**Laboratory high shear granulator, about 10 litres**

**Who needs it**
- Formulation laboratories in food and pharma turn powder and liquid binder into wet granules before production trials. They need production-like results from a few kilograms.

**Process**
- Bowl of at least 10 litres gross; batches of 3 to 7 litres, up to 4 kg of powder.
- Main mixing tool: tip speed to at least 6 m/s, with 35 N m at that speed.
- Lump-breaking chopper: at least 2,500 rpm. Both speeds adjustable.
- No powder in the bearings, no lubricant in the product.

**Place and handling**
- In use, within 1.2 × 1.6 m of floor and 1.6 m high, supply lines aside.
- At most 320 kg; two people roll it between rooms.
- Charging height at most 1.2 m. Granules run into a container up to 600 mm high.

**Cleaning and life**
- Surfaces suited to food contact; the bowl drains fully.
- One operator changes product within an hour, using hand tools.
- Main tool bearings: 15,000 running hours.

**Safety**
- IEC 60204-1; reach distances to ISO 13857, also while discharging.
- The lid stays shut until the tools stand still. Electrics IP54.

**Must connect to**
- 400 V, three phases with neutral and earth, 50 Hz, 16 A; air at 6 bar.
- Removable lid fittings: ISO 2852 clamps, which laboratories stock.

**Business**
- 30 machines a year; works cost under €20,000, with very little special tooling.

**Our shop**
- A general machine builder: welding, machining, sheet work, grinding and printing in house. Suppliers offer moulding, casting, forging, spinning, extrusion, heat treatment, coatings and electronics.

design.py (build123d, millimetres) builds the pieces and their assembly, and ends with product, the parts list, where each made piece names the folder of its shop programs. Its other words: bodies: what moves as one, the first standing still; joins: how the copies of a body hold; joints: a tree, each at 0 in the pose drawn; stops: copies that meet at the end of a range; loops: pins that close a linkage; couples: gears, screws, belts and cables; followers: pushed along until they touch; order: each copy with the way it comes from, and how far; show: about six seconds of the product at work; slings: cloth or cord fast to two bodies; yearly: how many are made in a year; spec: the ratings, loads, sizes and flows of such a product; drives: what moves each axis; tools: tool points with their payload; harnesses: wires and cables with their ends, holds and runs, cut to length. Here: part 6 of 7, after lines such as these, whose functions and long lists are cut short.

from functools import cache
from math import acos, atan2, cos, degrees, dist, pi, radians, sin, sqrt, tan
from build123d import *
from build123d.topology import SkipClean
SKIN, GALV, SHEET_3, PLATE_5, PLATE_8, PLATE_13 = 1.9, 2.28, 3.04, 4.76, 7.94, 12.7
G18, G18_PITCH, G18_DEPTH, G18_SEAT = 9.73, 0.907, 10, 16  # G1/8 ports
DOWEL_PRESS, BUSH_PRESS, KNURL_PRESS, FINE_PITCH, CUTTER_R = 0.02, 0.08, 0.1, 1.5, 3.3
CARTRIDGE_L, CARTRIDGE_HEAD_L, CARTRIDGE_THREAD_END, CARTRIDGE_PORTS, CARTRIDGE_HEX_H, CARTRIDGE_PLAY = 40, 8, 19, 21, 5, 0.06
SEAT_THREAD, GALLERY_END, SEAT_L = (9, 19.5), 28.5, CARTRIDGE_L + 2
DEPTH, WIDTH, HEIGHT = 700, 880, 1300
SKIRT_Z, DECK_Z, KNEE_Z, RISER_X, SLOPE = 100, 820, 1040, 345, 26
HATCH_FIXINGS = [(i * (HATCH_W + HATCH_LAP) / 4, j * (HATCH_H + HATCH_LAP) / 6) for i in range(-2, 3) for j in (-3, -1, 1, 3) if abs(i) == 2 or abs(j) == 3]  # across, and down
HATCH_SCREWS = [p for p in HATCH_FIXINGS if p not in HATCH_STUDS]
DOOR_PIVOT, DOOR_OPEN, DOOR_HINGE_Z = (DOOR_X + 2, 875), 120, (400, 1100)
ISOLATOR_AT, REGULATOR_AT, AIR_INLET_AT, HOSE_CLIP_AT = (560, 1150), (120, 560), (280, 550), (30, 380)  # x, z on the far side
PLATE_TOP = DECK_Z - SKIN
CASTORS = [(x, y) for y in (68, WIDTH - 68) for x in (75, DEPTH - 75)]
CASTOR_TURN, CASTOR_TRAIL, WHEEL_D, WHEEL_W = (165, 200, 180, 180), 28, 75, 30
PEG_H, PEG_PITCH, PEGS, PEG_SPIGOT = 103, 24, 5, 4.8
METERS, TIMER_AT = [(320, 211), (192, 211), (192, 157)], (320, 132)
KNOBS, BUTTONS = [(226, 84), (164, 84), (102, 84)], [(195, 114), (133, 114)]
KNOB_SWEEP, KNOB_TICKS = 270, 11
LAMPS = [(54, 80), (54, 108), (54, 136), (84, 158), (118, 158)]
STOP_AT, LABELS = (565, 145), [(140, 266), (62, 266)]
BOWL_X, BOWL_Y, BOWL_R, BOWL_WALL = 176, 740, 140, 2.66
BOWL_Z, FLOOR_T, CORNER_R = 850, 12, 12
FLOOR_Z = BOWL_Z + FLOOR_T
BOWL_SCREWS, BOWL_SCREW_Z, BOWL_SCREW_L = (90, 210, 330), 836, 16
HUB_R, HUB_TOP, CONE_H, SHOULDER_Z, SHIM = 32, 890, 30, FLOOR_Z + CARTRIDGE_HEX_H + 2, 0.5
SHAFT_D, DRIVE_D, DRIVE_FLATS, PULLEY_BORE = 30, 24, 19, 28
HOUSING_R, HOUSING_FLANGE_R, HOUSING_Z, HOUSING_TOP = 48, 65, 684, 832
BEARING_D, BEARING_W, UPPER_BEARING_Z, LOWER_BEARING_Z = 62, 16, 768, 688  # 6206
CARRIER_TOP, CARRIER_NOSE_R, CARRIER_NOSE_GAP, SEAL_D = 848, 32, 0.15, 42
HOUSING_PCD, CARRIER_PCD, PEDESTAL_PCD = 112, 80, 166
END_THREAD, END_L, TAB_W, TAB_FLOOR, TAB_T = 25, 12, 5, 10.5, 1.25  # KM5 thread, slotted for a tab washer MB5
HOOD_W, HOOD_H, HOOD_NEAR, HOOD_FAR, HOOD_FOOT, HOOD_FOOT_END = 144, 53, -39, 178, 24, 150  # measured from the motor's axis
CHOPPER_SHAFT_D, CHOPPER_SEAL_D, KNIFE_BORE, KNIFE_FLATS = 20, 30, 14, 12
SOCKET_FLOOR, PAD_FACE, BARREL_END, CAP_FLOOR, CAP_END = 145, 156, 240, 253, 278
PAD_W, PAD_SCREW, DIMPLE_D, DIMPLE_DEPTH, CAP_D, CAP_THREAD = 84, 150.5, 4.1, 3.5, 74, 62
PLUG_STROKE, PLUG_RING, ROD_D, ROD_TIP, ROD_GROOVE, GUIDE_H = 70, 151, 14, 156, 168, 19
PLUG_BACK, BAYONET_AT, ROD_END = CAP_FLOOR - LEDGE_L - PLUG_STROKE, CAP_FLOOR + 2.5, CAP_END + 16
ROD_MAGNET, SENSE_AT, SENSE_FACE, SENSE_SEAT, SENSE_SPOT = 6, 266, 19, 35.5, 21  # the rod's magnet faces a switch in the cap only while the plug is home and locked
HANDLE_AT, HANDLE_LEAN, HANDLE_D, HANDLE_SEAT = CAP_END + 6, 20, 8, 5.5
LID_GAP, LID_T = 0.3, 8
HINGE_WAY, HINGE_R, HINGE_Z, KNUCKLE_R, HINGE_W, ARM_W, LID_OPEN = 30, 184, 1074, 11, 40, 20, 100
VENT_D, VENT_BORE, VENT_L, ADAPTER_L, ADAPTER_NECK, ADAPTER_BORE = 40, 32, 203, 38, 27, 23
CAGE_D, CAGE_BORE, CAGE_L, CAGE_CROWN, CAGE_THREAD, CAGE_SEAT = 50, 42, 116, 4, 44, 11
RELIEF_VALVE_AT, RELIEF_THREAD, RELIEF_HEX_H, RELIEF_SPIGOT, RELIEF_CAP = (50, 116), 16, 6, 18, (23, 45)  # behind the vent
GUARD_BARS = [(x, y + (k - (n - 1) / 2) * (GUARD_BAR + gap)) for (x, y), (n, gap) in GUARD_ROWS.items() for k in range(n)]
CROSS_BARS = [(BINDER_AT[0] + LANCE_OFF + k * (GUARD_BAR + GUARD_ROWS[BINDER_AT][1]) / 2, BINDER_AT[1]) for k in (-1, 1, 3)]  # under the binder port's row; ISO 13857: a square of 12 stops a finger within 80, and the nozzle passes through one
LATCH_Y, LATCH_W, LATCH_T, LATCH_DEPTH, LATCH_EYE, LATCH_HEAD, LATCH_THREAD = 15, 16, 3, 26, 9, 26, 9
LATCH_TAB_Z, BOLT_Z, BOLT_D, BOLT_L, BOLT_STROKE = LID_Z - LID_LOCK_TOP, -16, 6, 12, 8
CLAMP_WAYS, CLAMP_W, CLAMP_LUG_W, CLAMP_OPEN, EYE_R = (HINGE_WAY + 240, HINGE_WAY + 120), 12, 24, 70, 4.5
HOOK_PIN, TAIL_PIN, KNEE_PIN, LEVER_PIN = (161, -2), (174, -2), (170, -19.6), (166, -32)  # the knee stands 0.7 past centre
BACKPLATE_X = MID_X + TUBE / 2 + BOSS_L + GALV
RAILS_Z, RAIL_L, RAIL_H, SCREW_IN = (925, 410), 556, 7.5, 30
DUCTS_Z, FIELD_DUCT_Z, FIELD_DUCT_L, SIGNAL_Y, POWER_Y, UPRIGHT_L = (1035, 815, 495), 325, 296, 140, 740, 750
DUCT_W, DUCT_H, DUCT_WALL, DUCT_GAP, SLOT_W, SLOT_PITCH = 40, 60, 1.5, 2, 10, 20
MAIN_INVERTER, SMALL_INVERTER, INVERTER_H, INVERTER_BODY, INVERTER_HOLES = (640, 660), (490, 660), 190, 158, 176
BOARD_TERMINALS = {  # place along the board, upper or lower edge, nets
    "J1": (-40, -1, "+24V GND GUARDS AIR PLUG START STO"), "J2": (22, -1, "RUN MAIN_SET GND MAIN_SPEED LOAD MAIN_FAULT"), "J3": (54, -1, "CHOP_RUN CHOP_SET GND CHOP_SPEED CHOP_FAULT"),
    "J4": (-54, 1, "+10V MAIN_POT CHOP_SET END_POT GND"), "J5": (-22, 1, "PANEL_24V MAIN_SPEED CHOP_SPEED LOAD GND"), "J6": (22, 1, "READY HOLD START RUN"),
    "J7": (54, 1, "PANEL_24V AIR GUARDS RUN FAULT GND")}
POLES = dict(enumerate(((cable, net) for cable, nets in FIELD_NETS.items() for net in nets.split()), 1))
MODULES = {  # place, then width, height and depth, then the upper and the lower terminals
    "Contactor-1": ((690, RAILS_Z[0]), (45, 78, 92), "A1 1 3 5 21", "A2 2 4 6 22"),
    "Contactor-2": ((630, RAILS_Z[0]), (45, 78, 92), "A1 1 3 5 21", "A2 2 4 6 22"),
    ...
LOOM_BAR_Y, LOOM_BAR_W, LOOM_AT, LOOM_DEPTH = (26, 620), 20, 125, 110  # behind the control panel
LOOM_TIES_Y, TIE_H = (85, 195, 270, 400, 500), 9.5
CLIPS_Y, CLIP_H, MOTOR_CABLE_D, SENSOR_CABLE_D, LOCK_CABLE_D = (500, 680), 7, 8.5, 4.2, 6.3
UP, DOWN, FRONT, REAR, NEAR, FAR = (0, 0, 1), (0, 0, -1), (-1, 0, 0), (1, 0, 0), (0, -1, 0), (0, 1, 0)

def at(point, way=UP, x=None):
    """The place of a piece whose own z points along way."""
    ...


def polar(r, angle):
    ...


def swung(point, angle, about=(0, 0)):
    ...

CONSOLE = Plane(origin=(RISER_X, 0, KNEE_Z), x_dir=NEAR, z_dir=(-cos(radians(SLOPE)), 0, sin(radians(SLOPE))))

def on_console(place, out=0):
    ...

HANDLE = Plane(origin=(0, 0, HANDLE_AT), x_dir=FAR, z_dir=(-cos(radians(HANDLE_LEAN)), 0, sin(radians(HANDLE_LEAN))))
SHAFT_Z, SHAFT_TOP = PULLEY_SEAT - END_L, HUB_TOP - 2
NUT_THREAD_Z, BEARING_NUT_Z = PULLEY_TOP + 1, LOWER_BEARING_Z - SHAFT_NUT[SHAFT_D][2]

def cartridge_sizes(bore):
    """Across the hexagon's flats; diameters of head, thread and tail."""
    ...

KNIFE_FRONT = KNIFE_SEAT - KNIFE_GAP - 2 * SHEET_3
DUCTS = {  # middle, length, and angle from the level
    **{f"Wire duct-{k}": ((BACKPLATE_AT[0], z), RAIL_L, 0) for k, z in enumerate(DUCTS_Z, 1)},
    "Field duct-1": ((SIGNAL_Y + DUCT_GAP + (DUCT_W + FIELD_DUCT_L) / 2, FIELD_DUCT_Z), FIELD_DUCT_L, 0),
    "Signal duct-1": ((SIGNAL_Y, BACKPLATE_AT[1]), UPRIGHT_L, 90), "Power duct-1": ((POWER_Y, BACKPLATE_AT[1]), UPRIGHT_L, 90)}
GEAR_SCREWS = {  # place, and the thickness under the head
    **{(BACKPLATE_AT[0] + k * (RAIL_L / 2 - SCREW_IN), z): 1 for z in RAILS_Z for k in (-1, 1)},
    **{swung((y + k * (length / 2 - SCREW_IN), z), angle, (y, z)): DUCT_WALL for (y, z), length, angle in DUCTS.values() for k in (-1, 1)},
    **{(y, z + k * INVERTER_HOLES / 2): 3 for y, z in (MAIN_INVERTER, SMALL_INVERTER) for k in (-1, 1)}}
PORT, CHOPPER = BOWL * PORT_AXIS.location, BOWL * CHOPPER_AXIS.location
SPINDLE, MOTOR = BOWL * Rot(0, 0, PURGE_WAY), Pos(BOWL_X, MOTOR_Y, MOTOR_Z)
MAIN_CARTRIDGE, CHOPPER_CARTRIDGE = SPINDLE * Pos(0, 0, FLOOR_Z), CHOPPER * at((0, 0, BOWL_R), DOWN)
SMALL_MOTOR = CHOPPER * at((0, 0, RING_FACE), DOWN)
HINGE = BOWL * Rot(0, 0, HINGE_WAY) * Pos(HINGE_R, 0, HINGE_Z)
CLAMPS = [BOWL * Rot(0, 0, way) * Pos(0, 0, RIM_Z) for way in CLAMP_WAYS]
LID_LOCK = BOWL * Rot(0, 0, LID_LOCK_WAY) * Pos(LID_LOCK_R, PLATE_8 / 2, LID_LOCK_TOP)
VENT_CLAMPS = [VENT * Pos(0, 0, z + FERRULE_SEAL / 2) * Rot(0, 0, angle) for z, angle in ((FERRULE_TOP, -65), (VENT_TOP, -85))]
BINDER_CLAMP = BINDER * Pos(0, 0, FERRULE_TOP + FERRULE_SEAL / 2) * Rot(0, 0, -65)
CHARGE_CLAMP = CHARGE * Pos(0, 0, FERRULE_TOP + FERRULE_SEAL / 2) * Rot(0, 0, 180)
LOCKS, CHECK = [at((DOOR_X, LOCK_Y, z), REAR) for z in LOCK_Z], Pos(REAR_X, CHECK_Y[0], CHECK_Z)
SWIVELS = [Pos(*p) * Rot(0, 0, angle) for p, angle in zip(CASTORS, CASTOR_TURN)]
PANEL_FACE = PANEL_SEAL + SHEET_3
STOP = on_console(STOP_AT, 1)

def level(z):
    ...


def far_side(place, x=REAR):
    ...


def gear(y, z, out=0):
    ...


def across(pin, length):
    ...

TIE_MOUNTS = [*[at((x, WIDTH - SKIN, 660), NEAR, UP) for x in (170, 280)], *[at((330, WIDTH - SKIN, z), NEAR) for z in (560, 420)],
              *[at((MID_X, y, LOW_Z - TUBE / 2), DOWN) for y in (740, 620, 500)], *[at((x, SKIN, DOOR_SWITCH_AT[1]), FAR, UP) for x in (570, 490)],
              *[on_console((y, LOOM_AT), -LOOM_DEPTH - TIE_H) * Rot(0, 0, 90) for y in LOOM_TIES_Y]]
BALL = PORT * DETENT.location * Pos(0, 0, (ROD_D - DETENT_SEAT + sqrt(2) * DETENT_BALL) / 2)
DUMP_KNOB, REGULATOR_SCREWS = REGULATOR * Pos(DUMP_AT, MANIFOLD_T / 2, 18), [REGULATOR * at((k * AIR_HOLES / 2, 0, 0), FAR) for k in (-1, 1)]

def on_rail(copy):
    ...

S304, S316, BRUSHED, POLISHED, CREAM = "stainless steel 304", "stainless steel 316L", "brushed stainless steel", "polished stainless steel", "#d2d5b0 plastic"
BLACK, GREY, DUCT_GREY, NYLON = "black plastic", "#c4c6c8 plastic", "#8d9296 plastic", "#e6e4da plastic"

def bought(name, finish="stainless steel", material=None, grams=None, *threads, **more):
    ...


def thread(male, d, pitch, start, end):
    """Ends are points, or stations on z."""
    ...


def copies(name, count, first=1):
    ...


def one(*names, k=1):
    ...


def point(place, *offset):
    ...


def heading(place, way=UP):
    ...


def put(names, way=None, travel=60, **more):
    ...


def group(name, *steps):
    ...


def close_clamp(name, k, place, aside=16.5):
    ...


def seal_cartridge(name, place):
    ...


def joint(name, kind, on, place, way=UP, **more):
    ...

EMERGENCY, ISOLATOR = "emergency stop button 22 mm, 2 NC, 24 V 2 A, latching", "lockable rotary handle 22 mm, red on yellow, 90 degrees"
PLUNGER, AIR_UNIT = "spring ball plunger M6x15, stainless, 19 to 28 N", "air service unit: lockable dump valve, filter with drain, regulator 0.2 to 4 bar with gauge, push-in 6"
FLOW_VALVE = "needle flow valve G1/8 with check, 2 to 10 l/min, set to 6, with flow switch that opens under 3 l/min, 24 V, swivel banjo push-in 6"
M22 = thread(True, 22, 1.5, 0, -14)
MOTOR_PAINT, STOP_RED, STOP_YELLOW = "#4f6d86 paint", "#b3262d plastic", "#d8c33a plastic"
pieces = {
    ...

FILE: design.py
    "Stop legend": bought("emergency stop backing disc 60", STOP_YELLOW, "PC", 3),
    "Stop body": bought(EMERGENCY, "chrome", "PA6", 45, M22), "Stop mushroom": bought(EMERGENCY, STOP_RED, "PA6", 15),
    "Isolator": bought(ISOLATOR, STOP_YELLOW, "PA6", 45, M22), "Isolator handle": bought(ISOLATOR, STOP_RED, "PA6", 25),
    "Isolator block": bought("isolator switch 4-pole 400 V 20 A, with clamp collar", GREY, "PA6 V0", 110),
    "DIN rail": bought(f"DIN rail 35 x 7.5 x {RAIL_L}", "zinc steel", "steel DC01", 190),
    **{name: bought(f"slotted wiring duct 40 x 60 x {length}", DUCT_GREY, "PVC", round(0.23 * length))
       for name, length in (("Wire duct", RAIL_L), ("Field duct", FIELD_DUCT_L), ("Signal duct", UPRIGHT_L), ("Power duct", UPRIGHT_L))},
    **{name: bought(f"snap-on cover for wiring duct 40 x {length}", DUCT_GREY, "PVC", round(0.085 * length))
       for name, length in (("Duct cover", RAIL_L), ("Short duct cover", FIELD_DUCT_L), ("Long duct cover", UPRIGHT_L))},
    "Earth weld stud": bought("weld stud ISO 13918 M6x16, stainless", "stainless steel", S304, 4, thread(True, 6, 1, 1, 16)),
    "Tie mount": bought("self-adhesive cable tie mount 19 x 19", NYLON, "PA6", 1), "Hose holder": bought("self-adhesive locking clip for three 6 mm tubes", NYLON, "PA6", 4),
    "Mains clip": bought("self-adhesive locking cable clip for 12.5 mm", NYLON, "PA6", 4), "Lead clip": bought("self-adhesive locking cable clip for 4.2 mm", NYLON, "PA6", 2),
    "Lock cable clip": bought("self-adhesive locking cable clip for 6.3 mm", NYLON, "PA6", 3), "Lock cable gland": bought("cable gland M12x1.5 for 5 to 7 mm", "nickel", "brass CW617N", 14, thread(True, 12, 1.5, 0, -8)),
    "Main inverter": bought("frequency inverter 400 V 2.2 kW with safe torque off and two relay outputs", "#3c4046 plastic", "PC-ABS V0", 2000),
    "Chopper inverter": bought("frequency inverter 400 V 0.75 kW with safe torque off and two relay outputs", "#3c4046 plastic", "PC-ABS V0", 1300),
    "Motor breaker": bought("circuit breaker 3-pole 400 V 10 A", GREY, "PA6 V0", 350), "Control breaker": bought("circuit breaker 2-pole 230 V 2 A", GREY, "PA6 V0", 230),
    "Contactor": bought("contactor 3-pole 400 V 9 A, coil 24 V", GREY, "PA6 V0", 480), "Power supply": bought("rail power supply 230 V to 24 V 60 W", "#8fa0b4 plastic", "PC V0", 330),
    "Safety relay": bought("safety relay 24 V, two channels, monitored reset, two contacts delayed 1.5 s", STOP_YELLOW, "PA6 V0", 320),
    "Lock timer": bought("safety timer 24 V, on-delay: its contact closes once its input has been live for 15 s", STOP_YELLOW, "PA6 V0", 170),
    "Enable relay": bought("safety contact expander 24 V 2 W, force-guided, 1 NO and 1 NC, drops 1.5 s after its coil", STOP_YELLOW, "PA6 V0", 180),
    "Mains terminals": bought("terminal block 4 x 4 mm2 and four earth terminals, 400 V", GREY, "PA6 V0", 130),
    "Control terminals": bought("terminal block 37 x 2.5 mm2 and an earth terminal that grips the rail, with plug-in bridges for 24 V, 0 V and from 0 V to earth", GREY, "PA6 V0", 300),
    "Filter fan": bought("filter fan 24 V 8 W, 55 m3/h, IP54, cut-out 125", GREY, "ABS V0", 560), "Outlet filter": bought("outlet filter IP54, cut-out 125", GREY, "ABS V0", 90),
    "Filter mat": bought("polyester filter mat G3, 118 x 118 x 12", "#e6e6e0 felt", "felt", 4), "Louvre": bought("snap-on louvre for cut-out 125", GREY, "ABS V0", 30),
    "Mains gland": bought("cable gland M25x1.5 with bend-protecting boot", BLACK, "PA6", 70, thread(True, 25, 1.5, 0, -10)), "Mains gland nut": bought("gland nut M25x1.5", BLACK, "PA6", 3, thread(False, 25, 1.5, 0, 5)),
    "Cable clip": bought("self-adhesive locking cable clip for 8.5 mm", NYLON, "PA6", 3), "Hose clip": bought("self-adhesive locking cable clip for 6 mm", NYLON, "PA6", 3),
    "Mains plug": bought("industrial plug IEC 60309, 3P+N+E, 400 V 16 A", STOP_RED, "PA6", 190),
    "Motor gland": bought("cable gland M20x1.5, EMC", "nickel", "brass CW617N", 40, thread(True, 20, 1.5, 0, -8)), "Motor gland nut": bought("gland nut M20x1.5", "nickel", "brass CW617N", 6, thread(False, 20, 1.5, 0, 4)),
    "Sensor gland": bought("cable gland M12x1.5", "nickel", "brass CW617N", 14, thread(True, 12, 1.5, 0, -8)), "Sensor gland nut": bought("gland nut M12x1.5", "nickel", "brass CW617N", 3, thread(False, 12, 1.5, 0, 4)),
    "Filter regulator": bought(AIR_UNIT, GREY, "aluminium A380", 320), "Dump valve knob": bought(AIR_UNIT, STOP_RED, "PA6", 5),
    "Solenoid valve": bought("solenoid valve 3/2, 24 V 3 W, push-in 6", "aluminium", "aluminium 6061-T6", 160),
    "Pressure switch": bought("pressure switch G1/8, 0.2 to 2 bar, 24 V", BLACK, "brass CW617N", 60, thread(True, G18, G18_PITCH, 0, -6)),
    "Flow valve": bought(FLOW_VALVE, "nickel", "brass CW617N", 80, thread(True, G18, G18_PITCH, 0, -6)), "Flow valve banjo": bought(FLOW_VALVE, "nickel", "brass CW617N", 25),
    "Air bulkhead": bought("push-in bulkhead elbow M14x1 for 6 mm tube", "nickel", "brass CW617N", 40, thread(True, 14, 1, 0, -18)), "Bulkhead nut": bought("thin nut M14x1", "nickel", "brass CW617N", 3, thread(False, 14, 1, 0, 4)),
}

# Threads of made pieces
for name, threads in {
    "Cage adapter": [thread(True, CAGE_THREAD, FINE_PITCH, ADAPTER_L, ADAPTER_L + CAGE_SEAT)], "Filter cage": [thread(False, CAGE_THREAD, FINE_PITCH, 0, CAGE_SEAT)],
    "Discharge barrel": [thread(True, CAP_THREAD, FINE_PITCH, BARREL_END, CAP_FLOOR)],
    "End cap": [thread(False, CAP_THREAD, FINE_PITCH, BARREL_END + 0.5, CAP_FLOOR), thread(False, 12, 1, *((0, y, SENSE_AT) for y in (SENSE_SEAT, SENSE_FACE)))],
    "Plug handle": [thread(True, 6, 1, -5, HANDLE_SEAT)], "Plug rod": [thread(False, 6, 1, *(tuple(point(HANDLE.location, 0, 0, z)) for z in (HANDLE_SEAT, -8)))],
    **{name: [thread(True, cartridge_sizes(bore)[2], FINE_PITCH, -CARTRIDGE_HEAD_L, -CARTRIDGE_THREAD_END)] for name, bore in (("Main cartridge", SEAL_D), ("Chopper cartridge", CHOPPER_SEAL_D))},
    "Seal carrier": [thread(False, cartridge_sizes(SEAL_D)[2], FINE_PITCH, *(FLOOR_Z - HOUSING_TOP - depth for depth in SEAT_THREAD))],
    "Chopper gland": [thread(False, cartridge_sizes(CHOPPER_SEAL_D)[2], FINE_PITCH, *(BOWL_R + depth for depth in SEAT_THREAD))],
    "Hub bolt": [thread(True, 10, 1.5, -CONE_H, -CONE_H - 18)],
    "Main shaft": [thread(False, 10, 1.5, SHAFT_TOP - SHAFT_Z, SHAFT_TOP - SHAFT_Z - 20), thread(True, SHAFT_D, FINE_PITCH, NUT_THREAD_Z - SHAFT_Z, LOWER_BEARING_Z - SHAFT_Z),
                   thread(True, END_THREAD, FINE_PITCH, 0, END_L)],
    "Switch tab": [thread(False, 12, 1, 0, PLATE_5)], "Door switch tab": [thread(False, 12, 1, 0, PLATE_5)],
    "Lid": [thread(False, RELIEF_THREAD, FINE_PITCH, *((*RELIEF_VALVE_AT, z) for z in (0, LID_T)))],
    "Pedestal": [thread(False, 12, 1, *((PEDESTAL_PCD / 2, 0, z) for z in (0, BOWL_Z - PLATE_TOP)))],
    "Chopper bolt": [thread(True, 8, 1.25, 0, -16)], "Chopper shaft": [thread(False, 8, 1.25, KNIFE_FRONT + 0.6, KNIFE_FRONT + 20)],
}.items():
    pieces[name]["threads"] = threads

CASTOR_NAMES = [("Castor", 1), ("Castor", 2), ("Brake castor", 1), ("Brake castor", 2)]
RAIL_GEAR = copies("Motor breaker", 2) + copies("Contactor", 2) + one("Control breaker", "Power supply", "Safety relay", "Lock timer", "Enable relay")
TERMINALS, EARTH_STACK = one("Mains terminals", "Control terminals"), ("Earth washer", "Lug washer", "Earth nut")
DUCT_COVERS = copies("Duct cover", 3) + one("Short duct cover") + copies("Long duct cover", 2)
OUT, IN = heading(CONSOLE.location), heading(CONSOLE.location, DOWN)

bodies = {
    "frame": [],
    "impeller": one("Impeller", "Impeller shim", "Hub cone", "Cone ring", "Hub bolt ring", "Hub bolt", "Main shaft", "Bearing spacer", "Bearing nut", "Slinger",
                    "Pulley spacer", "Large pulley", "Pulley key", "Tab washer", "Pulley nut") + copies("Bearing inner", 2),
    "main rotor": one("Main motor shaft", "Small pulley", "Hub set screw") + ["Pulley key-2"],
    "chopper": one("Chopper motor shaft", "Chopper key", "Chopper shaft", "Socket set screw", "Knife spacer", "Chopper bolt") + copies("Chopper knife", 2),
    "lid": one("Lid", "Lid gasket", "Hinge arm", "Torque insert shaft", "Tongue tab", "Lock tongue", "Relief valve", "Relief filter", "Lid handle", "Vent ferrule", "Vent tube", "Cage adapter", "Filter cage", "Filter sock", "Sock clamp",
               "Charge ferrule", "Charge gasket", "Charge cap", "Charge clamp", "Charge clamp jaw", "Binder ferrule", "Binder gasket", "Binder cap", "Binder clamp", "Binder clamp jaw", "Binder lance", "Binder nozzle")
    + copies("Guard bar", len(GUARD_BARS + CROSS_BARS)) + copies("Tongue screw", 2) + copies("Vent gasket", 2) + copies("Vent clamp", 2) + copies("Vent clamp jaw", 2),
    "lid lock": one("Lid lock plunger"),
    "plug": one("Discharge plug", "Plug ring", "Guide pin", "Keeper pin"),
    "plug handle": one("Plug rod", "Bayonet pin", "Plug hub", "Plug handle", "Plug magnet"),
    "detent": one("Detent ball"),
    **{f"clamp lever {k}": one("Clamp lever", "Clamp grip", k=k) + [f"Link pin-{2 * k}"] for k in (1, 2)},
    **{f"clamp link {k}": one("Clamp link", k=k) for k in (1, 2)},
    **{f"clamp hook {k}": one("Clamp hook", k=k) + [f"Link pin-{2 * k - 1}"] for k in (1, 2)},
    "door": one("Door", "Door seal", "Check lug") + copies("Door rail", 2) + copies("Door stile", 2)
    + copies("Door leaf", 2) + copies("Door bush", 2) + copies("Lock body", 2) + copies("Lock nut", 2) + ["Door magnet-1", "Earth weld stud-3"] + one(*EARTH_STACK, k=4),
    **{f"door lock {k}": one("Lock spindle", "Lock cam", "Cam screw", k=k) for k in (1, 2)},
    **{f"swivel {n}": [f"{name} fork-{k}"] for n, (name, k) in enumerate(CASTOR_NAMES, 1)},
    **{f"wheel {n}": [f"{name} wheel-{k}"] for n, (name, k) in enumerate(CASTOR_NAMES, 1)},
    **{f"knob {k}": one("Knob", k=k) for k in (1, 2, 3)},
    **{f"button {k}": one("Button cap", k=k) for k in (1, 2)},
    "emergency stop": one("Stop mushroom"),
    "isolator": one("Isolator handle"),
    "dump valve": one("Dump valve knob"),
}

joints = [
    joint("impeller", "hinge", "frame", level(FLOOR_Z)),
    joint("main rotor", "hinge", "frame", MOTOR),
    joint("chopper", "hinge", "frame", SMALL_MOTOR),
    joint("lid", "hinge", "frame", HINGE, FAR, range=[0, LID_OPEN], after={"lid lock": BOLT_STROKE, **{f"clamp lever {k}": CLAMP_OPEN for k in (1, 2)}}, holds_by=one("Torque insert", "Torque insert shaft")),
    joint("lid lock", "slide", "frame", LID_LOCK * Pos(0, LATCH_Y, BOLT_Z), REAR, range=[0, BOLT_STROKE]),
    joint("plug", "slide", "frame", PORT * Pos(0, 0, PLUG_BACK), range=[0, PLUG_STROKE], after={"plug handle": 90}),
    joint("plug handle", "hinge", "plug", PORT * Pos(0, 0, ROD_GROOVE), range=[0, 90], holds_by=one("Detent ball", "Plug rod")),
    joint("detent", "slide", "frame", BALL, range=[0, 1]),
    *[entry for k, place in enumerate(CLAMPS, 1) for entry in (
        joint(f"clamp lever {k}", "hinge", "frame", place * across(LEVER_PIN, 0), DOWN, range=[0, CLAMP_OPEN], holds_by=one("Clamp washer", "Clamp lever", k=k)),  # shut, the lid's gasket also holds it past centre
        joint(f"clamp link {k}", "hinge", f"clamp lever {k}", place * across(KNEE_PIN, 0)),
        joint(f"clamp hook {k}", "hinge", "frame", place * across(HOOK_PIN, 0)))],
    joint("door", "hinge", "frame", Pos(*DOOR_PIVOT, DOOR_HINGE_Z[0]), range=[0, DOOR_OPEN], after={f"door lock {k}": 90 for k in (1, 2)}),  # lifts off once rope and earth bond are undone
    *[joint(f"door lock {k}", "hinge", "door", place, range=[0, 90], holds_by=one("Lock body", "Lock spindle", k=k)) for k, place in enumerate(LOCKS, 1)],
    *[joint(f"swivel {k}", "hinge", "frame", place * Pos(0, 0, SKIRT_Z - 10)) for k, place in enumerate(SWIVELS, 1)],
    *[joint(f"wheel {k}", "hinge", f"swivel {k}", place * Pos(CASTOR_TRAIL, 0, WHEEL_D / 2), FAR) for k, place in enumerate(SWIVELS, 1)],  # pedals lock the two far castors
    *[joint(f"knob {k}", "hinge", "frame", on_console(p), range=[-KNOB_SWEEP / 2, KNOB_SWEEP / 2], holds_by=one("Potentiometer", "Knob", k=k)) for k, p in enumerate(KNOBS, 1)],
    *[joint(f"button {k}", "slide", "frame", on_console(p), DOWN, range=[0, 2], holds_by=one("Button body", "Button cap", k=k)) for k, p in enumerate(BUTTONS, 1)],  # they spring back
    joint("emergency stop", "slide", "frame", STOP, DOWN, range=[0, 5], holds_by=one("Stop body", "Stop mushroom")),
    joint("isolator", "hinge", "frame", far_side(ISOLATOR_AT), range=[0, 90], holds_by=one("Isolator", "Isolator handle")),
    joint("dump valve", "hinge", "frame", DUMP_KNOB, range=[0, 90], holds_by=one("Filter regulator", "Dump valve knob")),
]

stops = [{"joint": name, "at": value, "between": pair} for name, value, pair in [
    ("lid", 0, one("Lid gasket", "Bowl rim")), ("lid", LID_OPEN, one("Hinge arm", "Hinge bracket")),
    *[("lid lock", value, one("Lid lock plunger", "Lid lock")) for value in (0, BOLT_STROKE)],
    ("plug", 0, one("Plug hub", "End cap")), ("plug", PLUG_STROKE, one("Discharge plug", "Discharge barrel")),
    *[("plug handle", value, one("Bayonet pin", "End cap")) for value in (0, 90)],
    *[(f"clamp lever {k}", value, one("Clamp lever", "Clamp lug", k=k)) for k in (1, 2) for value in (0, CLAMP_OPEN)],
    ("door", 0, one("Door seal", "Rear skin")),  # the open door is stopped by its rope
]]

# TIG welds in steel, drawn-arc welds under the earth studs, hot-gas welds in the polypropylene
# The skin is stitched to the frame; its own seams and the reliefs at its corners and the door's are welded shut and dressed
# Pad and boss are welded round their outsides and, through the rough ports, all round inside, so that the finished bores show no joint
WELDS = [
    one("Bowl floor", "Bowl foot"), one("Bowl floor", "Discharge pad"), one("Switch tab", "Discharge pad"),
    *[("Bowl wall-1", other) for other in one("Bowl floor", "Bowl rim", "Discharge pad", "Chopper boss", "Hinge bracket", "Lock bracket") + copies("Clamp lug", 2)],
    *[("Lid-1", other) for other in one("Hinge arm", "Tongue tab", "Lid handle", "Vent ferrule", "Binder ferrule", "Charge ferrule") + copies("Guard bar", len(GUARD_BARS))],
    *[(cross, bar) for cross in copies("Guard bar", len(CROSS_BARS), len(GUARD_BARS) + 1) for bar in copies("Guard bar", 2, len(GUARD_BARS) - 1)],
    *[("Binder lance-1", other) for other in one("Binder cap", "Binder nozzle")],
    *[("Discharge barrel-1", other) for other in one("Chute", "Switch block")],
    *[("Door-1", rib) for rib in copies("Door rail", 2) + copies("Door stile", 2)], *[(rail, stile) for rail in copies("Door rail", 2) for stile in copies("Door stile", 2)],
    *[("Motor plate-1", other) for other in copies("Jack block", 2)], *[("Guard top-1", other) for other in copies("Guard post", 4)],
    *[(f"Base rail-{k}", f"{post} post-{k}") for k in (1, 2) for post in ("Front", "Rear", "Middle")],
    *[(rail, f"{post} post-{k}") for k, rail in enumerate(one("Deck rail", "Stay rail"), 1) for post in ("Front", "Middle")],
    *[(f"Cross rail-{n}", f"{end}-{k}") for k in (1, 2) for n, end in enumerate(("Front post", "Base rail", "Rear post", "Middle post", "Front post", "Middle post", "Rear post"), 1)],
    *[("Drive plate-1", other) for other in copies("Cross rail", 2, 5) + copies("Motor pillar", 4)],
    *[(f"Plate boss-{k}", f"Cross rail-{n}") for k, n in enumerate((4, 4, 6, 6), 1)],
    *[("Floor pan-1", other) for other in copies("Castor pad", 4) + copies("Cross rail", 3)],
    *zip(copies("Castor pad", 4), (f"Base rail-{n}" for n in (1, 1, 2, 2))), *zip(copies("Castor pad", 4), (f"Cross rail-{n}" for n in (1, 3, 1, 3))),
    *[(side, other) for k, side in enumerate(one("Near side", "Far side"), 1) for other in one("Deck skin", "Console skin", "Rear skin") + one("Front post", "Middle post", "Rear post", k=k)],
    ("Deck skin-1", "Cross rail-1"), ("Deck skin-1", "Cross rail-5"), ("Rear skin-1", "Cross rail-3"), ("Console skin-1", "Deck skin-1"), ("Console skin-1", "Rear skin-1"),
    *[("Far side-1", other) for other in copies("Door knuckle", 2)], *[("Door-1", other) for other in copies("Door leaf", 2) + one("Check lug")], ("Check hanger-1", "Cross rail-7"),
    *[("Rack-1", other) for other in copies("Rack end", 2) + one("Peg plate")],
    one("Loom bar", "Console skin"), one("Door switch tab", "Rear post"), *zip(copies("Earth weld stud", 3), ("Cross rail-7", "Cross rail-7", "Door stile-2")),
    *[("Peg plate-1", other) for other in copies("Peg", PEGS)],
]
PRESSED = [
    *[(nut, "Deck skin-1") for nut in copies("Clinch nut", len(HATCH_SCREWS)) + copies("Cover stud", 2)], *[(stud, "Control panel-1") for stud in copies("Panel stud", 6) + one("Panel earth stud")],
    *[(nut, "Far side-1") for nut in copies("Grille nut", 8) + copies("Regulator nut", 2)], *[(post, "Backplate-1") for post in copies("Standoff", 6) + one("Earth stud")],
    *[pair for k in (1, 2) for pair in (one("Door pin", "Door knuckle", k=k), one("Door bush", "Door leaf", k=k), one("Clamp grip", "Clamp lever", k=k), (f"Bearing inner-{k}", "Main shaft-1"),
                                        (f"Link pin-{2 * k - 1}", f"Clamp hook-{k}"), (f"Link pin-{2 * k}", f"Clamp lever-{k}"),
                                        (f"Clamp pivot-{2 * k - 1}", f"Clamp lug-{k}"), (f"Clamp pivot-{2 * k}", f"Clamp lug-{k}"))],
    *[one(f"{name} {part}", f"{name} cartridge") for name in ("Main", "Chopper") for part in ("throttle", "seal")],
    one("Torque insert", "Hinge bracket"), one("Hinge bush", "Hinge bracket"), one("Torque insert shaft", "Hinge arm"),
    one("Relief filter", "Relief valve"), one("Slinger", "Main shaft"), one("Drip ring", "Bearing housing"),
    one("Guide pin", "Discharge plug"), one("Bayonet pin", "Plug rod"), one("Barrel magnet", "Switch block"),
    one("Keeper pin", "Discharge plug"),  # a push fit, parted for washing; the barrel's bore keeps it in
]
GLUED = [one("Plug magnet", "Plug rod"), one("Door seal", "Door"), *[(clip, "Cross rail-2") for clip in copies("Cable clip", 2)],
         one("Door magnet", "Door"), *zip(copies("Hose clip", 5), ("Far side-1", "Middle post-2", "Far side-1", "Air plate-1", "Near side-1")), *[(clip, "Cross rail-6") for clip in copies("Hose holder", 4)],
         *[(clip, "Floor pan-1") for clip in copies("Mains clip", 3)], *[(clip, "Far side-1") for clip in copies("Lead clip", 2) + one("Lock cable clip")],
         *zip(copies("Tie mount", len(TIE_MOUNTS)), 4 * ["Far side-1"] + 3 * ["Cross rail-4"] + 2 * ["Near side-1"] + len(LOOM_TIES_Y) * ["Loom bar-1"]),
         one("Cover gasket", "Deck skin"), *[(plate, "Console skin-1") for plate in copies("Rating plate", 2)]]
CLAMPED = [("Vent clamp-1", "Vent ferrule-1"), ("Vent clamp-1", "Vent tube-1"), ("Vent clamp-2", "Vent tube-1"), ("Vent clamp-2", "Cage adapter-1"), one("Sock clamp", "Filter sock"), one("Filter sock", "Cage adapter"),
           one("Binder clamp", "Binder ferrule"), one("Binder clamp", "Binder cap"), one("Charge clamp", "Charge ferrule"), one("Charge clamp", "Charge cap"), one("Isolator block", "Isolator"), one("Timer clip", "Timer"), *[one("Display clip", "Display", k=k) for k in (1, 2, 3)]]
TIED = [one("Check rope", "Check hanger"), one("Check rope", "Check lug")]
SNAPPED = [*zip(DUCT_COVERS, DUCTS), *zip(copies("Louvre", 2), one("Filter fan", "Outlet filter")), *[(unit, "DIN rail-1") for unit in RAIL_GEAR], *[(unit, "DIN rail-2") for unit in TERMINALS]]

order = [
    # Frame and skin, welded and dressed before anything else goes in
    put("Base rail-1"), put("Front post-1", FRONT), put("Rear post-1", REAR), put("Middle post-1", UP), put("Deck rail-1", NEAR), put(copies("Cross rail", 7), FAR),
    group("far frame", put("Base rail-2"), put("Front post-2", FRONT), put("Rear post-2", REAR), put("Middle post-2", UP), put("Stay rail-1", FAR)), put("@far frame", FAR),
    put(copies("Plate boss", 4), REAR, 400), put(one("Door switch tab", "Check hanger"), REAR), put(copies("Earth weld stud", 2), REAR),
    group("drive plate", put("Drive plate-1"), put(copies("Motor pillar", 4), DOWN)), put("@drive plate", UP, 700),
    put("Floor pan-1", DOWN), put(copies("Castor pad", 4), UP, 100),
    group("deck", put("Deck skin-1"), put(copies("Clinch nut", len(HATCH_SCREWS)) + copies("Cover stud", 2), REAR, 400)),
    put("@deck", FRONT, 400), put("Rear skin-1", REAR), group("console", put("Console skin-1"), put("Loom bar-1", IN)), put("@console", UP, 500),
    put("Near side-1", NEAR), group("far side", put("Far side-1"), put(copies("Grille nut", 8) + copies("Regulator nut", 2), NEAR)), put("@far side", FAR),
    put(copies("Door knuckle", 2), REAR), put(copies("Door pin", 2), UP),
    *[put([f"{name} {part}-{k}" for part in ("stem", "fork", "wheel")], DOWN) for name, k in CASTOR_NAMES],
    *[put(f"Castor nut-{k}", path=[[0, 0, 250], [0, (WIDTH / 2 - y) / 3, 0], [(x - DEPTH / 2) / 2, 0, 0]]) for k, (x, y) in enumerate(CASTORS, 1)],
    group("rack", put("Rack-1"), put("Rack end-1", FRONT), put("Rack end-2", REAR), put("Peg plate-1", UP), put(copies("Peg", PEGS), NEAR)),
    put("@rack", NEAR), put(copies("Rack bolt", 2), path=[[0, 100, 0], [0, 0, -30], [250, 0, 0]]), put(copies("Rack nut", 2), NEAR, 30),
    put(copies("Air bulkhead", 3) + copies("Sensor gland", 2) + one("Lock cable gland", "Motor gland"), FAR),
    put(copies("Bulkhead nut", 3) + copies("Sensor gland nut", 3) + one("Motor gland nut"), path=[[0, -120, 0], [0, 0, -20], [-320, 0, 0]]),
    put("Chopper stay-1", FAR), put(copies("Stay bolt", 2), FAR, 70), put(copies("Stay nut", 2), path=[[0, -100, 0], [0, 0, -90], [-260, 0, 0]]),

    # Impeller spindle
    group("seal", put("Seal carrier-1"), put("Purge plug-1", NEAR), put("Carrier ring-1", UP), put("Purge ring-1", DOWN)),
    group("drip ring", put("Drip ring-1"), put("Drip ring seal-1", DOWN)),
    group("spindle", put("Main shaft-1"), put(one("Bearing inner", "Bearing outer"), DOWN, 180), put("Bearing housing-1", DOWN, 220), put("Circlip-1", UP, 120),
          put(one("Bearing spacer", "Wave spring"), DOWN, 160), put(one("Bearing inner", "Bearing outer", k=2), DOWN, 100), put("Bearing nut-1", DOWN, 80), put("@drip ring", UP, 120), put("Slinger-1", UP, 120),
          put("@seal", UP, 80), put(copies("Carrier screw", 3), UP), put("Pulley spacer-1", DOWN, 80), put("Pulley key-1", REAR)),
    put("@spindle", UP, 220), put(copies("Housing screw", 4), UP), put("Air fitting-1", path=[[0, -30, 0], [0, 0, -120], [-320, 0, 0]]),
    put("Hose elbow-1", path=[[0, 15, 0], [0, 0, -90], [-100, 0, 0], [0, -100, 0], [-220, 0, 0]]),
    put("Pedestal-1", UP, 90), put(copies("Pedestal screw", 4), UP), put("Bowl switch-1", DOWN, 50), put("Switch nut-3", path=[[0, 0, -120], [0, -90, 0], [-330, 0, 0]]), put("Deck gasket-1", UP, 90),

    # Main drive, through the front hatch
    group("guard top", put("Guard top-1"), put(copies("Guard post", 4), DOWN)), put("@guard top", path=[[0, 0, -80], [0, -120, 0], [-300, 0, 0]]), put(copies("Guard screw", 3), DOWN),
    put("Large pulley-1", path=[[0, 0, -80], [0, -120, 0], [-300, 0, 0]]), put("Tab washer-1", DOWN), put("Pulley nut-1", DOWN),
    group("motor", put("Motor plate-1"), put(copies("Jack block", 2), UP), put(one("Main motor", "Main motor shaft"), DOWN, 80),
          *[put(f"Motor washer-{k}", (*polar(1, 90 * k - 45), 0), 120) for k in (1, 2, 3, 4)], put(copies("Motor bolt", 4), DOWN, 31),
          put("Pulley key-2", REAR, 20), put("Small pulley-1", UP), put("Hub set screw-1", FRONT, 20)),
    put("@motor", FRONT, 350), put(copies("Pillar washer", 4), DOWN), put(copies("Pillar bolt", 4), DOWN), put("Belt-1", in_place="wound"),  # endless: it slips on with the motor slid in
    *[put(copies(name, 2), path=[[0, -45, 0], [0, 0, 60], [-330, 0, 0]]) for name in ("Jack nut", "Jack screw")],
    put("Belt hood-1", path=[[0, -(HOOD_NEAR + HOOD_FAR) / 2, 0], [0, 0, 49], [-300, 0, 0]]), put(copies("Guard screw", 4, 8), path=[[0, 0, 70], [0, -60, 0], [-300, 0, 0]]),
    put("Guard pan-1", path=[[0, 0, -90], [0, -70, 0], [-300, 0, 0]]), put(copies("Guard screw", 4, 4), path=[[0, 0, -30], [0, -60, 0], [-300, 0, 0]]),

    # Bowl, its clamps, and the impeller
    *[group(f"toggle {k}", put(f"Clamp link-{k}"), put(f"Clamp hook-{k}", UP, 30), put(f"Clamp lever-{k}", DOWN, 30),
            put(copies("Link pin", 2, 2 * k - 1), heading(place, FAR), 20), put(f"Clamp grip-{k}", DOWN, 40), put(f"Clamp washer-{k}", heading(place, NEAR), 20)) for k, place in enumerate(CLAMPS, 1)],
    group("bowl", put("Bowl floor-1"), put("Bowl foot-1", DOWN), put("Bowl wall-1", UP), put("Discharge pad-1", FRONT), put("Chopper boss-1", FAR), put("Bowl rim-1", UP),
          put("Hinge bracket-1", heading(HINGE, REAR)), put("Lock bracket-1", heading(LID_LOCK, REAR)), put("Switch tab-1", FAR),
          *[put(f"Clamp lug-{k}", heading(place, REAR)) for k, place in enumerate(CLAMPS, 1)], put("Hinge bush-1", heading(HINGE, NEAR), 20)),
    put("@bowl", UP, 80), *[put(f"Bowl screw-{k}", (*polar(1, angle), 0), 25) for k, angle in enumerate(BOWL_SCREWS, 1)], put("Barrel switch-1", FAR), put("Switch nut-1", FAR),
    put(one("Lid lock", "Lid lock plunger"), heading(LID_LOCK, REAR)), put(copies("Lid lock screw", 2), heading(LID_LOCK, FAR)),
    seal_cartridge("Main", MAIN_CARTRIDGE), put("@main cartridge", UP, 260),
    put("Impeller shim-1", UP, 240), put("Impeller-1", UP, 240), *[put(name, UP, 220) for name in one("Cone ring", "Hub cone", "Hub bolt ring", "Hub bolt")],

    # Chopper
    group("chopper gland", put("Chopper gland-1"), put("Gland ring-1", NEAR), put("Hose elbow-2", REAR)),
    put("@chopper gland", FAR),
    put("Chopper ring-1", FAR), put(copies("Ring screw", 4), FAR, 90),
    group("chopper motor", put(one("Chopper motor", "Chopper motor shaft")), put("Chopper key-1", UP, 20), put("Chopper shaft-1", NEAR), put("Socket set screw-1", DOWN, 20)),
    put("@chopper motor", FAR, 140),
    *[put(one("Flange bolt", "Long flange bolt", k=k), path=[[0, -41, 0], [side * 150, 0, 0]]) for k, side in enumerate((1, -1), 1)], put(copies("Flange nut", 4), FAR, 20),
    seal_cartridge("Chopper", CHOPPER_CARTRIDGE), put("@chopper cartridge", path=[[0, -75, 0], [0, 0, 200]]),
    *[put(name, path=[[0, -40, 0], [0, 0, 200]]) for name in ("Chopper knife-1", "Knife spacer-1", "Chopper knife-2", "Chopper bolt-1")],

    # Discharge
    group("rod", put("Plug rod-1"), put("Bayonet pin-1", UP, 30), put("Plug magnet-1", FAR)),
    group("plug", put("Discharge plug-1"), put("Guide pin-1", FRONT), put("Plug ring-1", REAR), put("@rod", FRONT, 130), put("Keeper pin-1", FAR)),
    group("discharge", put("Discharge barrel-1"), put("Chute-1", DOWN), put("Switch block-1", UP), put("Barrel magnet-1", FAR), put("@plug", REAR, 170),
          put("End cap-1", FRONT), put("Cap set screw-1", FRONT), put("Plug hub-1", FRONT), put("Plug handle-1", heading(PORT * HANDLE.location)),
          put(one("Detent", "Detent ball"), heading(BALL)), put("Plug switch-1", FAR), put("Switch nut-2", FAR)),
    put("Barrel ring-1", FRONT, 30), put("@discharge", FRONT), put("Barrel screw-1", NEAR, 20), put("Barrel screw-2", FAR, 20), put("Tie washer-1", FRONT), put("Tie screw-1", FRONT, 90),

    # Lid
    group("lance", put("Binder cap-1"), put("Binder lance-1", UP, 70), put("Binder nozzle-1", DOWN)),
    group("lid", put("Lid-1"), put(one("Vent ferrule", "Binder ferrule", "Charge ferrule", "Hinge arm", "Lid handle"), UP), put("Tongue tab-1", heading(LID_LOCK, REAR)),
          put(copies("Guard bar", len(GUARD_BARS)), DOWN), put(copies("Guard bar", len(CROSS_BARS), len(GUARD_BARS) + 1), DOWN), put("Lid gasket-1", DOWN), put("Relief valve-1", UP),
          put("Lock tongue-1", heading(LID_LOCK, REAR)), put(copies("Tongue screw", 2), heading(LID_LOCK, REAR))),
    put("@lid", UP, aside={"Lid lock plunger-1": heading(LID_LOCK, (BOLT_STROKE, 0, 0))}),  # the lock is released by its key
    put(one("Torque insert", "Torque insert shaft"), heading(HINGE, FAR), HINGE_W + 5),
    *[step for k, place in enumerate(CLAMPS, 1) for step in (put(f"@toggle {k}", heading(place, REAR), 40), put(copies("Clamp pivot", 2, 2 * k - 1), heading(place, FAR), 30))],
    put("Binder gasket-1", UP), put("@lance", UP, 80), *close_clamp("Binder clamp", 1, BINDER_CLAMP),
    put("Vent gasket-1", UP), put("Vent tube-1", UP), *close_clamp("Vent clamp", 1, VENT_CLAMPS[0]),
    put("Vent gasket-2", UP), put("Cage adapter-1", UP), *close_clamp("Vent clamp", 2, VENT_CLAMPS[1]),
    put("Filter sock-1", UP), put("Sock clamp-1", UP, 110), put("Filter cage-1", UP, 130), put("Relief filter-1", path=[[0, 0, 40], [0, 60, 0]]),
    put("Charge gasket-1", UP), put("Charge cap-1", UP), *close_clamp("Charge clamp", 1, CHARGE_CLAMP, 18),

    # Seal air
    group("manifold", put("Air manifold-1"), *[put(one("Flow valve", "Flow valve banjo", k=k), UP, 12) for k in (1, 2)], put("Pressure switch-1", UP, 12), put("Air fitting-2", FRONT, 20)),
    group("air set", put("Air plate-1"), put(["Solenoid valve-1", "Hose clip-4"], FAR), put("@manifold", FAR), put(copies("Valve screw", 4), FAR)),
    put("@air set", path=[[0, 120, 0], [250, 0, 0]]), put(copies("Air plate screw", 2), NEAR), put(["Hose clip-1", "Hose clip-3"] + copies("Lead clip", 2) + one("Lock cable clip"), FAR),
    put(one("Filter regulator", "Dump valve knob"), FAR), put(copies("Valve screw", 2, 5), FAR),
    put(copies("Hose holder", 4), path=[[0, 0, -40], [400, 0, 0]]), put(["Hose clip-2"] + copies("Tie mount", 2, 3), path=[[0, -90, 0], [400, 0, 0]]),
    put(copies("Tie mount", 2), path=[[0, -10, 0], [0, 0, -90], [0, -130, 0], [-320, 0, 0]]), put(copies("Tie mount", 3, 5), path=[[0, 0, -20], [120, 0, 0], [0, 0, 60], [260, 0, 0]]),
    put(["Hose clip-5"] + copies("Tie mount", 2, 8), path=[[0, 120, 0], [270, 0, 0]]), put(copies("Mains clip", 3), path=[[0, 0, 240], [200, 0, 0]]),
    put(copies("Tie mount", len(LOOM_TIES_Y), 10), path=[[0, 0, 40], [250, 0, 0]]),

    # Controls and switchgear
    group("panel", put("Control panel-1"), put(copies("Panel stud", 6) + one("Panel earth stud"), OUT), put("Panel earth washer-1", IN), put("Panel lug washer-1", IN), put("Panel nut-7", IN),
          put(copies("Display", 3) + one("Timer"), OUT, 90), put(copies("Display clip", 3) + one("Timer clip"), IN, 90),
          *[put(one("Potentiometer", "Knob", k=k), OUT) for k in (1, 2, 3)], *[put(one("Button body", "Button cap", k=k), OUT) for k in (1, 2)],
          put(copies("Device nut", 5), IN), put(copies("Lamp", 5), OUT), put(copies("Lamp nut", 5), IN), put("Panel gasket-1", IN, 90), put(copies("Panel spacer", 6), IN)),
    put("@panel", OUT, 100), put(copies("Panel nut", 6), path=[heading(CONSOLE.location, (0, 0, -40)), [0, 40, 0], [0, 0, -55], [330, 0, 0]]), put(copies("Rating plate", 2) + one("Stop legend"), OUT),
    put(one("Stop body", "Stop mushroom"), OUT), put("Device nut-6", IN), put(one("Isolator", "Isolator handle"), FAR),
    *[put(name, path=[[0, -100, 0], [200, 0, 0]]) for name in ("Device nut-7", "Isolator block-1")],
    *[put(copies(name, 2, 2), path=[[0, 0, -70], [60, 0, 0]]) for name in EARTH_STACK],
    put(copies("Cable clip", 2), path=[[0, 0, 40], [120, 0, 0], [0, 0, 180], [260, 0, 0]]),
    put(one("Filter fan", "Outlet filter"), FAR, 80), put(copies("Grille screw", 8), FAR), put(copies("Filter mat", 2), FAR), put(copies("Louvre", 2), FAR),
    put("Mains gland-1", REAR), put("Mains gland nut-1", path=[[-20, 0, 0], [0, 0, 160], [60, 0, 0]]),
    group("switchgear", put("Backplate-1"), put(copies("Standoff", 6) + one("Earth stud"), FRONT), put(copies("DIN rail", 2) + list(DUCTS) + one("Main inverter", "Chopper inverter"), REAR),
          put(copies("Gear screw", len(GEAR_SCREWS)), REAR), put(RAIL_GEAR + TERMINALS, REAR), put("Interface board-1", REAR), put(copies("Board screw", 6), REAR),
          *[put(name, REAR) for name in one(*EARTH_STACK)]),
    put("@switchgear", REAR, 320), put(copies("Backplate screw", 4), REAR), put("Safety switch-1", REAR), put("Switch nut-4", REAR), put("Mains plug-1", UP),
    put(DUCT_COVERS, REAR, 260),

    # Cover and door
    group("cover", put("Service cover-1"), put(copies("Cover grip", 2), FRONT), put(copies("Grip screw", 4), REAR)),
    put("Cover gasket-1", FRONT), put(copies("Cover spacer", len(HATCH_FIXINGS)), FRONT, 15), put("@cover", FRONT, 20), put(copies("Cover screw", len(HATCH_SCREWS)) + copies("Cover nut", 2), FRONT, 15),
    group("door", put("Door-1"), put("Check lug-1", FRONT), put(copies("Door rail", 2), FRONT), put(copies("Door stile", 2), FRONT), put(copies("Door leaf", 2), REAR), put("Earth weld stud-3", FRONT),
          put(copies("Door bush", 2), DOWN), put(one("Door seal", "Door magnet"), FRONT), *[put(name, FRONT) for name in one(*EARTH_STACK, k=4)],
          *[put(one("Lock body", "Lock spindle", k=k), REAR) for k in (1, 2)], put(copies("Lock nut", 2), FRONT), put(copies("Lock cam", 2), FRONT), put(copies("Cam screw", 2), FRONT)),
    put("@door", path=[[0, 0, 28], [0, 7.5, 0], [60, 0, 0]]), put("Check rope-1", in_place="tied"),
]


# ---------------------------------------------------------------- wiring
POWER_LEVEL, FIELD_LEVEL, CONTROL_LEVEL, PANEL_LEVEL = 18, 20, 34, 48  # how high each harness lies in the ducts
LEAD_OUT, DRESS_R = {"ferrule": 5, "ring": 11, "pluggable": 10, "M8": 30, "M12": 40}, 8
BREAKOUTS_Y = (60, 110, 170, 220, 320, 550)


def end(copy, by, place, *offset, out=UP, **more):
    return {"on": copy, "by": by, "at": point(place, *offset), "out": heading(place, out), **more}


def wire_start(e):
    """Where the wire leaves the terminal or plug of an end."""
    return Vector(e["at"]) + Vector(e["out"]) * LEAD_OUT.get(e["by"].split()[0], 0)


def hold(copy, place, *offset):
    return {"by": copy, "at": point(place, *offset), "along": heading(place)}


def clip(copy, place, high=CLIP_H, aside=0):
    return hold(copy, place * at((aside, 0, high), FAR))


def tie(k, aside=0, sunk=0):
    return {"tie": f"Tie mount-{k}", "at": point(TIE_MOUNTS[k - 1], aside, 0, TIE_H - sunk), "along": heading(TIE_MOUNTS[k - 1], FAR)}


def spot(place, *offset):
    return tuple(round(v, 1) for v in point(place, *offset))


def strip(copy, place, pins, pitch, side):
    """A row of screw terminals along the x of place, whose wires leave toward its y times side."""
    names = pins.split()
    return {f"{copy}:{pin}": (point(place, (k - (len(names) - 1) / 2) * pitch, 0, 0), heading(place, (0, side, 0))) for k, pin in enumerate(names)}


def ferrules(terminals):
    """One end for the wires that go to these terminals of a unit."""
    pins = {name.split(":")[1]: SCREWS[name][0] for name in terminals}
    return {"on": terminals[0].split(":")[0], "by": "ferrule", "at": [round(sum(v) / len(pins), 3) for v in zip(*pins.values())], "out": SCREWS[terminals[0]][1], "pins": pins}


def down_upright(y, z, high):
    """The way down an upright duct, by every place at which wires may join it."""
    return [spot(gear(y, level, high)) for level in range(z, FIELD_DUCT_Z - 1, -5)]


def along_to_upright(y, z, upright, high):
    step = SLOT_PITCH if upright > y else -SLOT_PITCH
    return [spot(gear(slot, z, high)) for slot in range(y, upright - step, step)] + down_upright(upright, z, high)


def slot_near(y):
    return int(y // SLOT_PITCH * SLOT_PITCH + SLOT_PITCH // 2)


def through_ducts(e, upright, high, slot=None):
    """From an end, up or down into the next duct, and on to the foot of an upright one."""
    (x, y, z), side = wire_start(e), e["out"][2]
    duct, slot = min((level for level in (*DUCTS_Z, FIELD_DUCT_Z) if side * (level - z) > 0), key=lambda level: abs(level - z)), slot or slot_near(y)
    return [(round(x, 1), round(y, 1), round(z + 7 * side, 1)), spot(gear(slot, duct - side * (DUCT_W / 2 + 6), high)), *along_to_upright(slot, duct, upright, high)]


def loom(name, ends, ways, holds=None, **more):
    """A harness that is dressed by hand. Each way leads from an end, over points and holds, to a common root; where ways meet, it branches."""
    holds, links, runs = dict(holds or {}), {}, []
    for a, b in ((a, b) for way in ways for a, b in zip(way, way[1:])):
        links.setdefault(a, {})[b] = links.setdefault(b, {})[a] = True
    while stub := next((p for p in links if len(links[p]) == 1 and p not in ends), None):
        del links[next(iter(links.pop(stub)))][stub]
    where = {p: Vector(p) for p in links if isinstance(p, tuple)} | {key: Vector(h["at"]) for key, h in holds.items()}
    where |= {key: wire_start(e) for key, e in ends.items()}
    knots = {p: p for p in links if isinstance(p, str)}
    for k, p in enumerate((p for p in links if len(links[p]) > 2), 1):
        knots[p], holds[f"b{k}"] = f"b{k}", {"at": list(p), "along": [round(v, 3) for v in (where[list(links[p])[1]] - where[p]).normalized()]}
    for start, first in ((p, q) for p in knots for q in links[p]):
        way = [start, first]
        while way[-1] not in knots:
            way.append(next(p for p in links[way[-1]] if p != way[-2]))
        if knots[start] < knots[way[-1]]:
            path = [where[p] for p in way]
            bends = {p: radians(angle) for p, a, b, c in zip(way[1:], path, path[1:], path[2:]) if (angle := (b - a).get_angle(c - b)) > 1}
            length = sum((b - a).length for a, b in zip(path, path[1:])) - DRESS_R * sum(2 * tan(angle / 2) - angle for angle in bends.values() if angle < 2)
            inside = {copy: sum(in_duct(copy, a, b) for a, b in zip(path, path[1:])) for copy in DUCTS}
            runs.append({"via": [knots[start], round(length), *map(list, bends), knots[way[-1]]], "dressed": True, **({"in": max(inside, key=inside.get)} if sum(inside.values()) > 0.7 * length else {})})
    return {"name": name, "after": "Mains plug-1", "ends": ends, "holds": holds, "runs": runs, **more}


def in_duct(copy, a, b):
    """The length of a straight stretch, if it lies within this duct."""
    (y, z), length, angle = DUCTS[copy]
    places = [(p.X - BACKPLATE_X, *swung((p.Y - y, p.Z - z), -angle)) for p in (a, b)]
    return (b - a).length * all(0 < high < DUCT_H and abs(along) < length / 2 and abs(aside) < DUCT_W / 2 for high, along, aside in places)


def along_loom_bar(start):
    """From the back of a control, along the loom bar, into the top of the signal duct."""
    u, s, w = CONSOLE.to_local_coords(Vector(start))
    first = min(BREAKOUTS_Y, key=lambda y: abs(y + u))
    stations = sorted((y for y in (*BREAKOUTS_Y, *LOOM_TIES_Y, SIGNAL_Y) if min(first, SIGNAL_Y) <= y <= max(first, SIGNAL_Y)), reverse=first > SIGNAL_Y)
    bar = [f"tie {y}" if y in LOOM_TIES_Y else spot(on_console((y, LOOM_AT), -LOOM_DEPTH)) for y in stations]
    return [spot(on_console((-u, s), 12 - LOOM_DEPTH)), *bar, *down_upright(SIGNAL_Y, DUCTS_Z[0] + DUCT_W, PANEL_LEVEL)]


def cabinet_loom(name, upright, high, wires, holds=None):
    """Single wires between terminals: net, from, to, size and colour, amps. Those of a unit that share a slot of the duct make one end."""
    groups, ends, ways, names = {}, {}, [], {}
    for terminal in dict.fromkeys(t for wire in wires for t in wire[1:3]):
        unit, pin = terminal.split(":")
        key = unit
        if terminal in SCREWS and unit not in CONTROLS:
            (x, y, z), out = SCREWS[terminal]
            key = f"{unit} {'top' if out[2] > 0 else 'bottom'}" + f" {slot_near(y)}" * (unit in MODULES)
        groups.setdefault(key, []).append(terminal)
        names[terminal] = f"{key}.{pin}"
    for key, terminals in groups.items():
        ends[key] = e = SINGLE_ENDS.get(key) or ferrules(terminals)
        ways.append([key, *(OFF_PLATE.get(key) or (along_loom_bar(e["at"]) if key in CONTROLS else through_ducts(e, upright, high)))])
    return loom(name, ends, ways, holds, wires=[[net, names[a], names[b], *rest] for net, a, b, *rest in wires])


def chain(net, size, amps, *terminals):
    """Wires from each terminal to the next; two that meet share a twin ferrule. A terminal block of the board is named without its pin."""
    terminals = [f"{t}:{BOARD_TERMINALS[t][2].split().index(net) + 1}" if t in BOARD_TERMINALS else t for t in terminals]
    return [[net, a, b, size, amps] for a, b in zip(terminals, terminals[1:])]


def phases(stage, size, amps, *rows):
    return [wire for k in range(3) for wire in chain(f"{stage}L{k + 1}", size, amps, *[f"{unit}:{pins.split()[k]}" for unit, pins in rows])]


def signals(table, size="0.5 mm2 dark blue", amps=0.1):
    return [wire for net, *terminals in table for wire in chain(net, size, amps, *terminals)]


def pole(cable, net):
    """The upper side of the control terminal on which this core of a field cable ends."""
    return next(f"{X2}:{k}A" for k, core in POLES.items() if core == (cable, net))


def feeds(net, *terminals):
    """A wire to each terminal from one of the bridged poles of this net."""
    return [(net, f"{X2}:{k}A", *to) for k, to in zip((k for k, core in POLES.items() if core[1] == net), terminals, strict=True)]


def lug(copy, place, out, size=6):
    return {"on": copy, "by": f"ring M{size}", "at": point(place), "out": list(out), "row": heading(place)}


Q, K1, K2, F1, F2, F3, G = "Isolator block-1", "Contactor-1", "Contactor-2", "Motor breaker-1", "Motor breaker-2", "Control breaker-1", "Power supply-1"
KS, KT, KE, X1, X2, T1, T2 = "Safety relay-1", "Lock timer-1", "Enable relay-1", "Mains terminals-1", "Control terminals-1", "Main inverter-1", "Chopper inverter-1"
CONTROLS = {  # place, the level of its back, terminals
    **{f"Display-{k}": (p, PANEL_FACE - 80, "PLUS IN MINUS") for k, p in enumerate(METERS, 1)}, "Timer-1": (TIMER_AT, PANEL_FACE - 80, "A1 B1 A2 15 16"),
    **{f"Potentiometer-{k}": (p, PANEL_FACE - 48, "1 2 3") for k, p in enumerate(KNOBS, 1)}, **{f"Lamp-{k}": (p, PANEL_FACE - 30, "X1 X2") for k, p in enumerate(LAMPS, 1)},
    **{f"Button body-{k}": (p, PANEL_FACE - 48, "13 14 21 22") for k, p in enumerate(BUTTONS, 1)}, "Stop body-1": (STOP_AT, -47, "11 12 21 22")}
SCREWS = {name: place for row in [
    *[strip(copy, on_rail(copy) * Pos(0, side * h / 2, 0.4 * deep + 2.5), pins, w / len(pins.split()), side)
      for copy, (place, (w, h, deep), *rows) in MODULES.items() for side, pins in zip((1, -1), rows)],
    *[strip(copy, gear(*place) * Pos(0, side * INVERTER_BODY / 2, high), pins, pitch, side) for copy, place in ((T1, MAIN_INVERTER), (T2, SMALL_INVERTER))
      for side, high, pins, pitch in ((1, 50, "L1 L2 L3 PE", 8), (-1, 55, "DI1 AI1 COM AO1 AO2 RA RC ZB ZC STO1 STO2", 3.5), (-1, 110, "U V W E", 7))],
    *[strip(Q, far_side(ISOLATOR_AT) * Pos(0, side * 30, -55.5), pins, 14, side) for side, pins in ((-1, "1 3 5 7"), (1, "2 4 6 8"))],
    *[strip(copy, on_console(place, back) * Rot(-90, 0, 0), pins, 4.5, 1) for copy, (place, back, pins) in CONTROLS.items()],
] for name, place in row.items()}
